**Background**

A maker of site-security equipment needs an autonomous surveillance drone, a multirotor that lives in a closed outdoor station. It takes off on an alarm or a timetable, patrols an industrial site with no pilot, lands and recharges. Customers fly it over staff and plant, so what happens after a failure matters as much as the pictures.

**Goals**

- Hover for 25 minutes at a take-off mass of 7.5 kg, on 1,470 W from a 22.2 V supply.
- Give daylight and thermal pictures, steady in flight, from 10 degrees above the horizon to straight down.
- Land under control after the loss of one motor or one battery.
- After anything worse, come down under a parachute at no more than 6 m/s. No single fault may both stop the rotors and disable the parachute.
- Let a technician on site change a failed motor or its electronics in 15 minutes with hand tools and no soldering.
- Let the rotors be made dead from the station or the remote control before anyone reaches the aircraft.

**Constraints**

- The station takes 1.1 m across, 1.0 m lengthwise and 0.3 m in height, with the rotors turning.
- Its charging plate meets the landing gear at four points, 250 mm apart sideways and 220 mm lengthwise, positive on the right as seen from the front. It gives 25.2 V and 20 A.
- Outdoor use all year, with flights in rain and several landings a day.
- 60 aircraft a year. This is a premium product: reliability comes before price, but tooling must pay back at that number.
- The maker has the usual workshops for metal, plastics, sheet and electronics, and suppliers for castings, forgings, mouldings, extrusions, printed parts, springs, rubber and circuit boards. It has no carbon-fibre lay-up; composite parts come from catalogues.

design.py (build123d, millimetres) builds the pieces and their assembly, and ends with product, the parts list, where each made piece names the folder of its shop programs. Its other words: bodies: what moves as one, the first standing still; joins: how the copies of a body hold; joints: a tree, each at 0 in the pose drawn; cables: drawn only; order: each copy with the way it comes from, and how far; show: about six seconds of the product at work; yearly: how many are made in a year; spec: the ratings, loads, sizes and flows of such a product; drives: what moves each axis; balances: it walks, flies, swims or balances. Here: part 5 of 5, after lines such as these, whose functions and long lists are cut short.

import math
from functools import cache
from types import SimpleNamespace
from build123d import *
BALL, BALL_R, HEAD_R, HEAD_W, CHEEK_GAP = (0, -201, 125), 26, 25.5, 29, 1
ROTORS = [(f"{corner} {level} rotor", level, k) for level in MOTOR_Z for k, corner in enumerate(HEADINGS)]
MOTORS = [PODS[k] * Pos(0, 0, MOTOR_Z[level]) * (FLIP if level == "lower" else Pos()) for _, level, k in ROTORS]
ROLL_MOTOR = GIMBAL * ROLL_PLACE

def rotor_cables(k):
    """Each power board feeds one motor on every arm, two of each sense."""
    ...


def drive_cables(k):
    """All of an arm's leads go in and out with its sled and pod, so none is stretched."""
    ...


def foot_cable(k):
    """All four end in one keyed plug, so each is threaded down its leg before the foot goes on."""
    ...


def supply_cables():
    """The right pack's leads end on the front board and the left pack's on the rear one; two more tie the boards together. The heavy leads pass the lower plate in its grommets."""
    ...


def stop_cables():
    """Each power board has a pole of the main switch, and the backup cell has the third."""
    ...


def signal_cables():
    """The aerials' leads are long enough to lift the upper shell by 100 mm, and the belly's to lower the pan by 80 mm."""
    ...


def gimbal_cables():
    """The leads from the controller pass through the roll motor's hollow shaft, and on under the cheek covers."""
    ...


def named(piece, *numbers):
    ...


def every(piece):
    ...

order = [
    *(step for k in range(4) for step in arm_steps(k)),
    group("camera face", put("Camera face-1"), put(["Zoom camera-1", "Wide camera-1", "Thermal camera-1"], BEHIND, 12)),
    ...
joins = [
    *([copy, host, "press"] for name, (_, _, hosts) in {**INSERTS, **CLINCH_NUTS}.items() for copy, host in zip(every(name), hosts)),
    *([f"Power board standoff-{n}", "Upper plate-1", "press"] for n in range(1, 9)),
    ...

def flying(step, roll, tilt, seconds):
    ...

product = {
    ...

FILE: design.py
    "bodies": {
        "frame": [],
        **{name: [f"Motor bell-{n}", f"Motor shaft-{n}", f"{level.title()} propeller-{k + 1}", f"Propeller clamp-{n}", *named("Propeller screw, thread lock", 2 * n - 1, 2 * n)] for n, (name, level, k) in enumerate(ROTORS, 1)},
        "yoke": ["Gimbal yoke-1", "Roll motor bell-1", "Roll motor shaft-1", "Roll encoder ring-1", "Tilt motor stator-1", "Tilt encoder reader-1", *every("Yoke screw, thread lock"), *every("Tilt hub screw, thread lock"), *every("Yoke insert"),
                 *named("Cheek cover", 1, 2), *named("Cheek seal", 1, 2), *named("Tilt hub", 1, 2), *named("Lead sleeve", 1, 2), *named("Tilt bearing inner ring", 1, 2)],
        "camera": ["Camera head-1", "Camera face-1", "Face seal-1", "Zoom camera-1", "Wide camera-1", "Thermal camera-1", "Camera board-1", "Tilt motor rotor-1", "Tilt encoder ring-1", *named("Tilt bearing outer ring", 1, 2), *every("Camera face screw, thread lock")],
    },
    "joins": joins,
    "joints": [
        *({"name": name, "type": "hinge", "on": "frame", "moves": name, "at": list(motor.position), "axis": [0, 0, 1]} for (name, *_), motor in zip(ROTORS, MOTORS)),
        {"name": "camera roll", "type": "hinge", "on": "frame", "moves": "yoke", "at": list(ROLL_MOTOR.position), "axis": [0, 1, 0], "range": [-170, 170]},
        {"name": "camera tilt", "type": "hinge", "on": "yoke", "moves": "camera", "at": list(BALL), "axis": [1, 0, 0], "range": [-40, 90]},
    ],
    # 400 rpm a volt gives 0.024 N m an ampere: 15 A lasting, 22 A at peak, 6,900 rpm under the propeller
    "drives": [
        *({"joint": name, "by": [f"Motor stator-{n}", f"Motor bell-{n}"], "rated": 0.36, "peak": 0.52, "speed": 41400} for n, (name, *_) in enumerate(ROTORS, 1)),
        {"joint": "camera roll", "by": ["Roll motor stator-1", "Roll motor bell-1"], "rated": 0.04, "peak": 0.08, "speed": 120},
        {"joint": "camera tilt", "by": ["Tilt motor stator-1", "Tilt motor rotor-1"], "rated": 0.007, "peak": 0.009, "speed": 120},
    ],
    "balances": True,  # it flies
    # Supply rails
    #   22.2 V: both packs in parallel, each by its own fuse and XT90 on the M4 terminals of one power board, and two 12 AWG leads from board to board
    #     hover takes 64 A, and the electronics 2 A; one pack alone gives 120 A, which is 15 A on all eight motors and 1.4 times the weight in thrust
    #     front board: 88 A at peak to the upper front left and rear right motors and the other two lower ones; rear board: the same to the other four
    #   each rotor has its own two transistors and 25 A fuse on its board, and 14 AWG leads with an XT30 at the board and at the arm's root
    #   12 V 2 A for the mission computer, from each board; with its landing sensors it takes 1.1 A from either
    #   12 V 2 A front: gimbal controller, radio, stop board with the four lights, 1.5 A; 12 V 2 A rear: modem, fan, stop board, 0.6 A
    #   5 V 2 A rear and front: main and standby autopilot, which both feed the satellite aerial
    #   3.3 V three times on the stop board, from both 12 V rails: each pulse selector has its own regulator behind a resistor, and the watchdog its own behind a fuse
    #   10 V on 2200 uF on the stop board: the igniter's 1.5 A, through a high-side transistor, the arming switch and a low-side transistor; it bleeds away in 30 s
    #   3.7 V: backup cell; through the main switch's third pole, the watchdog when its 12 V fails, and the igniter after the capacitor
    #   25.2 V 2 x 10 A: the station, through the right (+) and left (-) feet and the leads in the legs to one keyed plug on the charge module, and on to a 15 A fuse on each power board
    # Drivers and inputs
    #   main switch: a pole for each power board and one for the backup cell; off, it shuts the transistors of all rotors and converters
    #   arming switch: at safe it parts the igniter from its supply, shorts it, and takes the supply from all speed controllers, without software
    #   stop button: on the station and on the remote control; the radio's stop output takes the supply from all speed controllers in the same way
    #   rotor motors: a 40 A speed controller each in the arm, sensorless, three 16 AWG phase wires on an MR30; its pulses come from the stop board
    #   stop: the stop board passes the main or the standby autopilot's pulses; it cuts all eight, and their supply, before it can fire the parachute
    #   four rotors alone lift no more than the weight, so the loss of a power board or of a selector fires the parachute
    #   fuel gauges: each pack reports current, charge left, cell voltages and temperature on one CAN bus to both autopilots
    #   the radio has a line of its own to the stop board and both autopilots; the boards' firmware is not part of this design
    #   roll motor and encoder: gimbal controller behind the base, three-core lead through the base
    #   tilt motor, tilt encoder and camera board: gimbal controller, three leads through the hollow shaft, yoke and tilt hubs
    #   landing camera and range finder: mission computer, 5 V and data in one lead each, which is unplugged at the belly socket; fan: 12 V rear, always on
    "cables": [*(wire for k in range(4) for wire in (*rotor_cables(k), *drive_cables(k), foot_cable(k))), *supply_cables(), *stop_cables(), *signal_cables(), *gimbal_cables()],
    "order": order,
    "show": [{"light": True, "seconds": 0.5}, flying(1, 0, 0, 1.5), flying(2, 0, 75, 1.5), flying(3, 60, 45, 1.5), flying(4, -60, 30, 1.5), flying(5, 0, 0, 1.5)],
    "spec": {"grams": 7500, "volts": 22.2, "watts": 1470, "run_hours": 0.42, "use": "outdoor"},
}
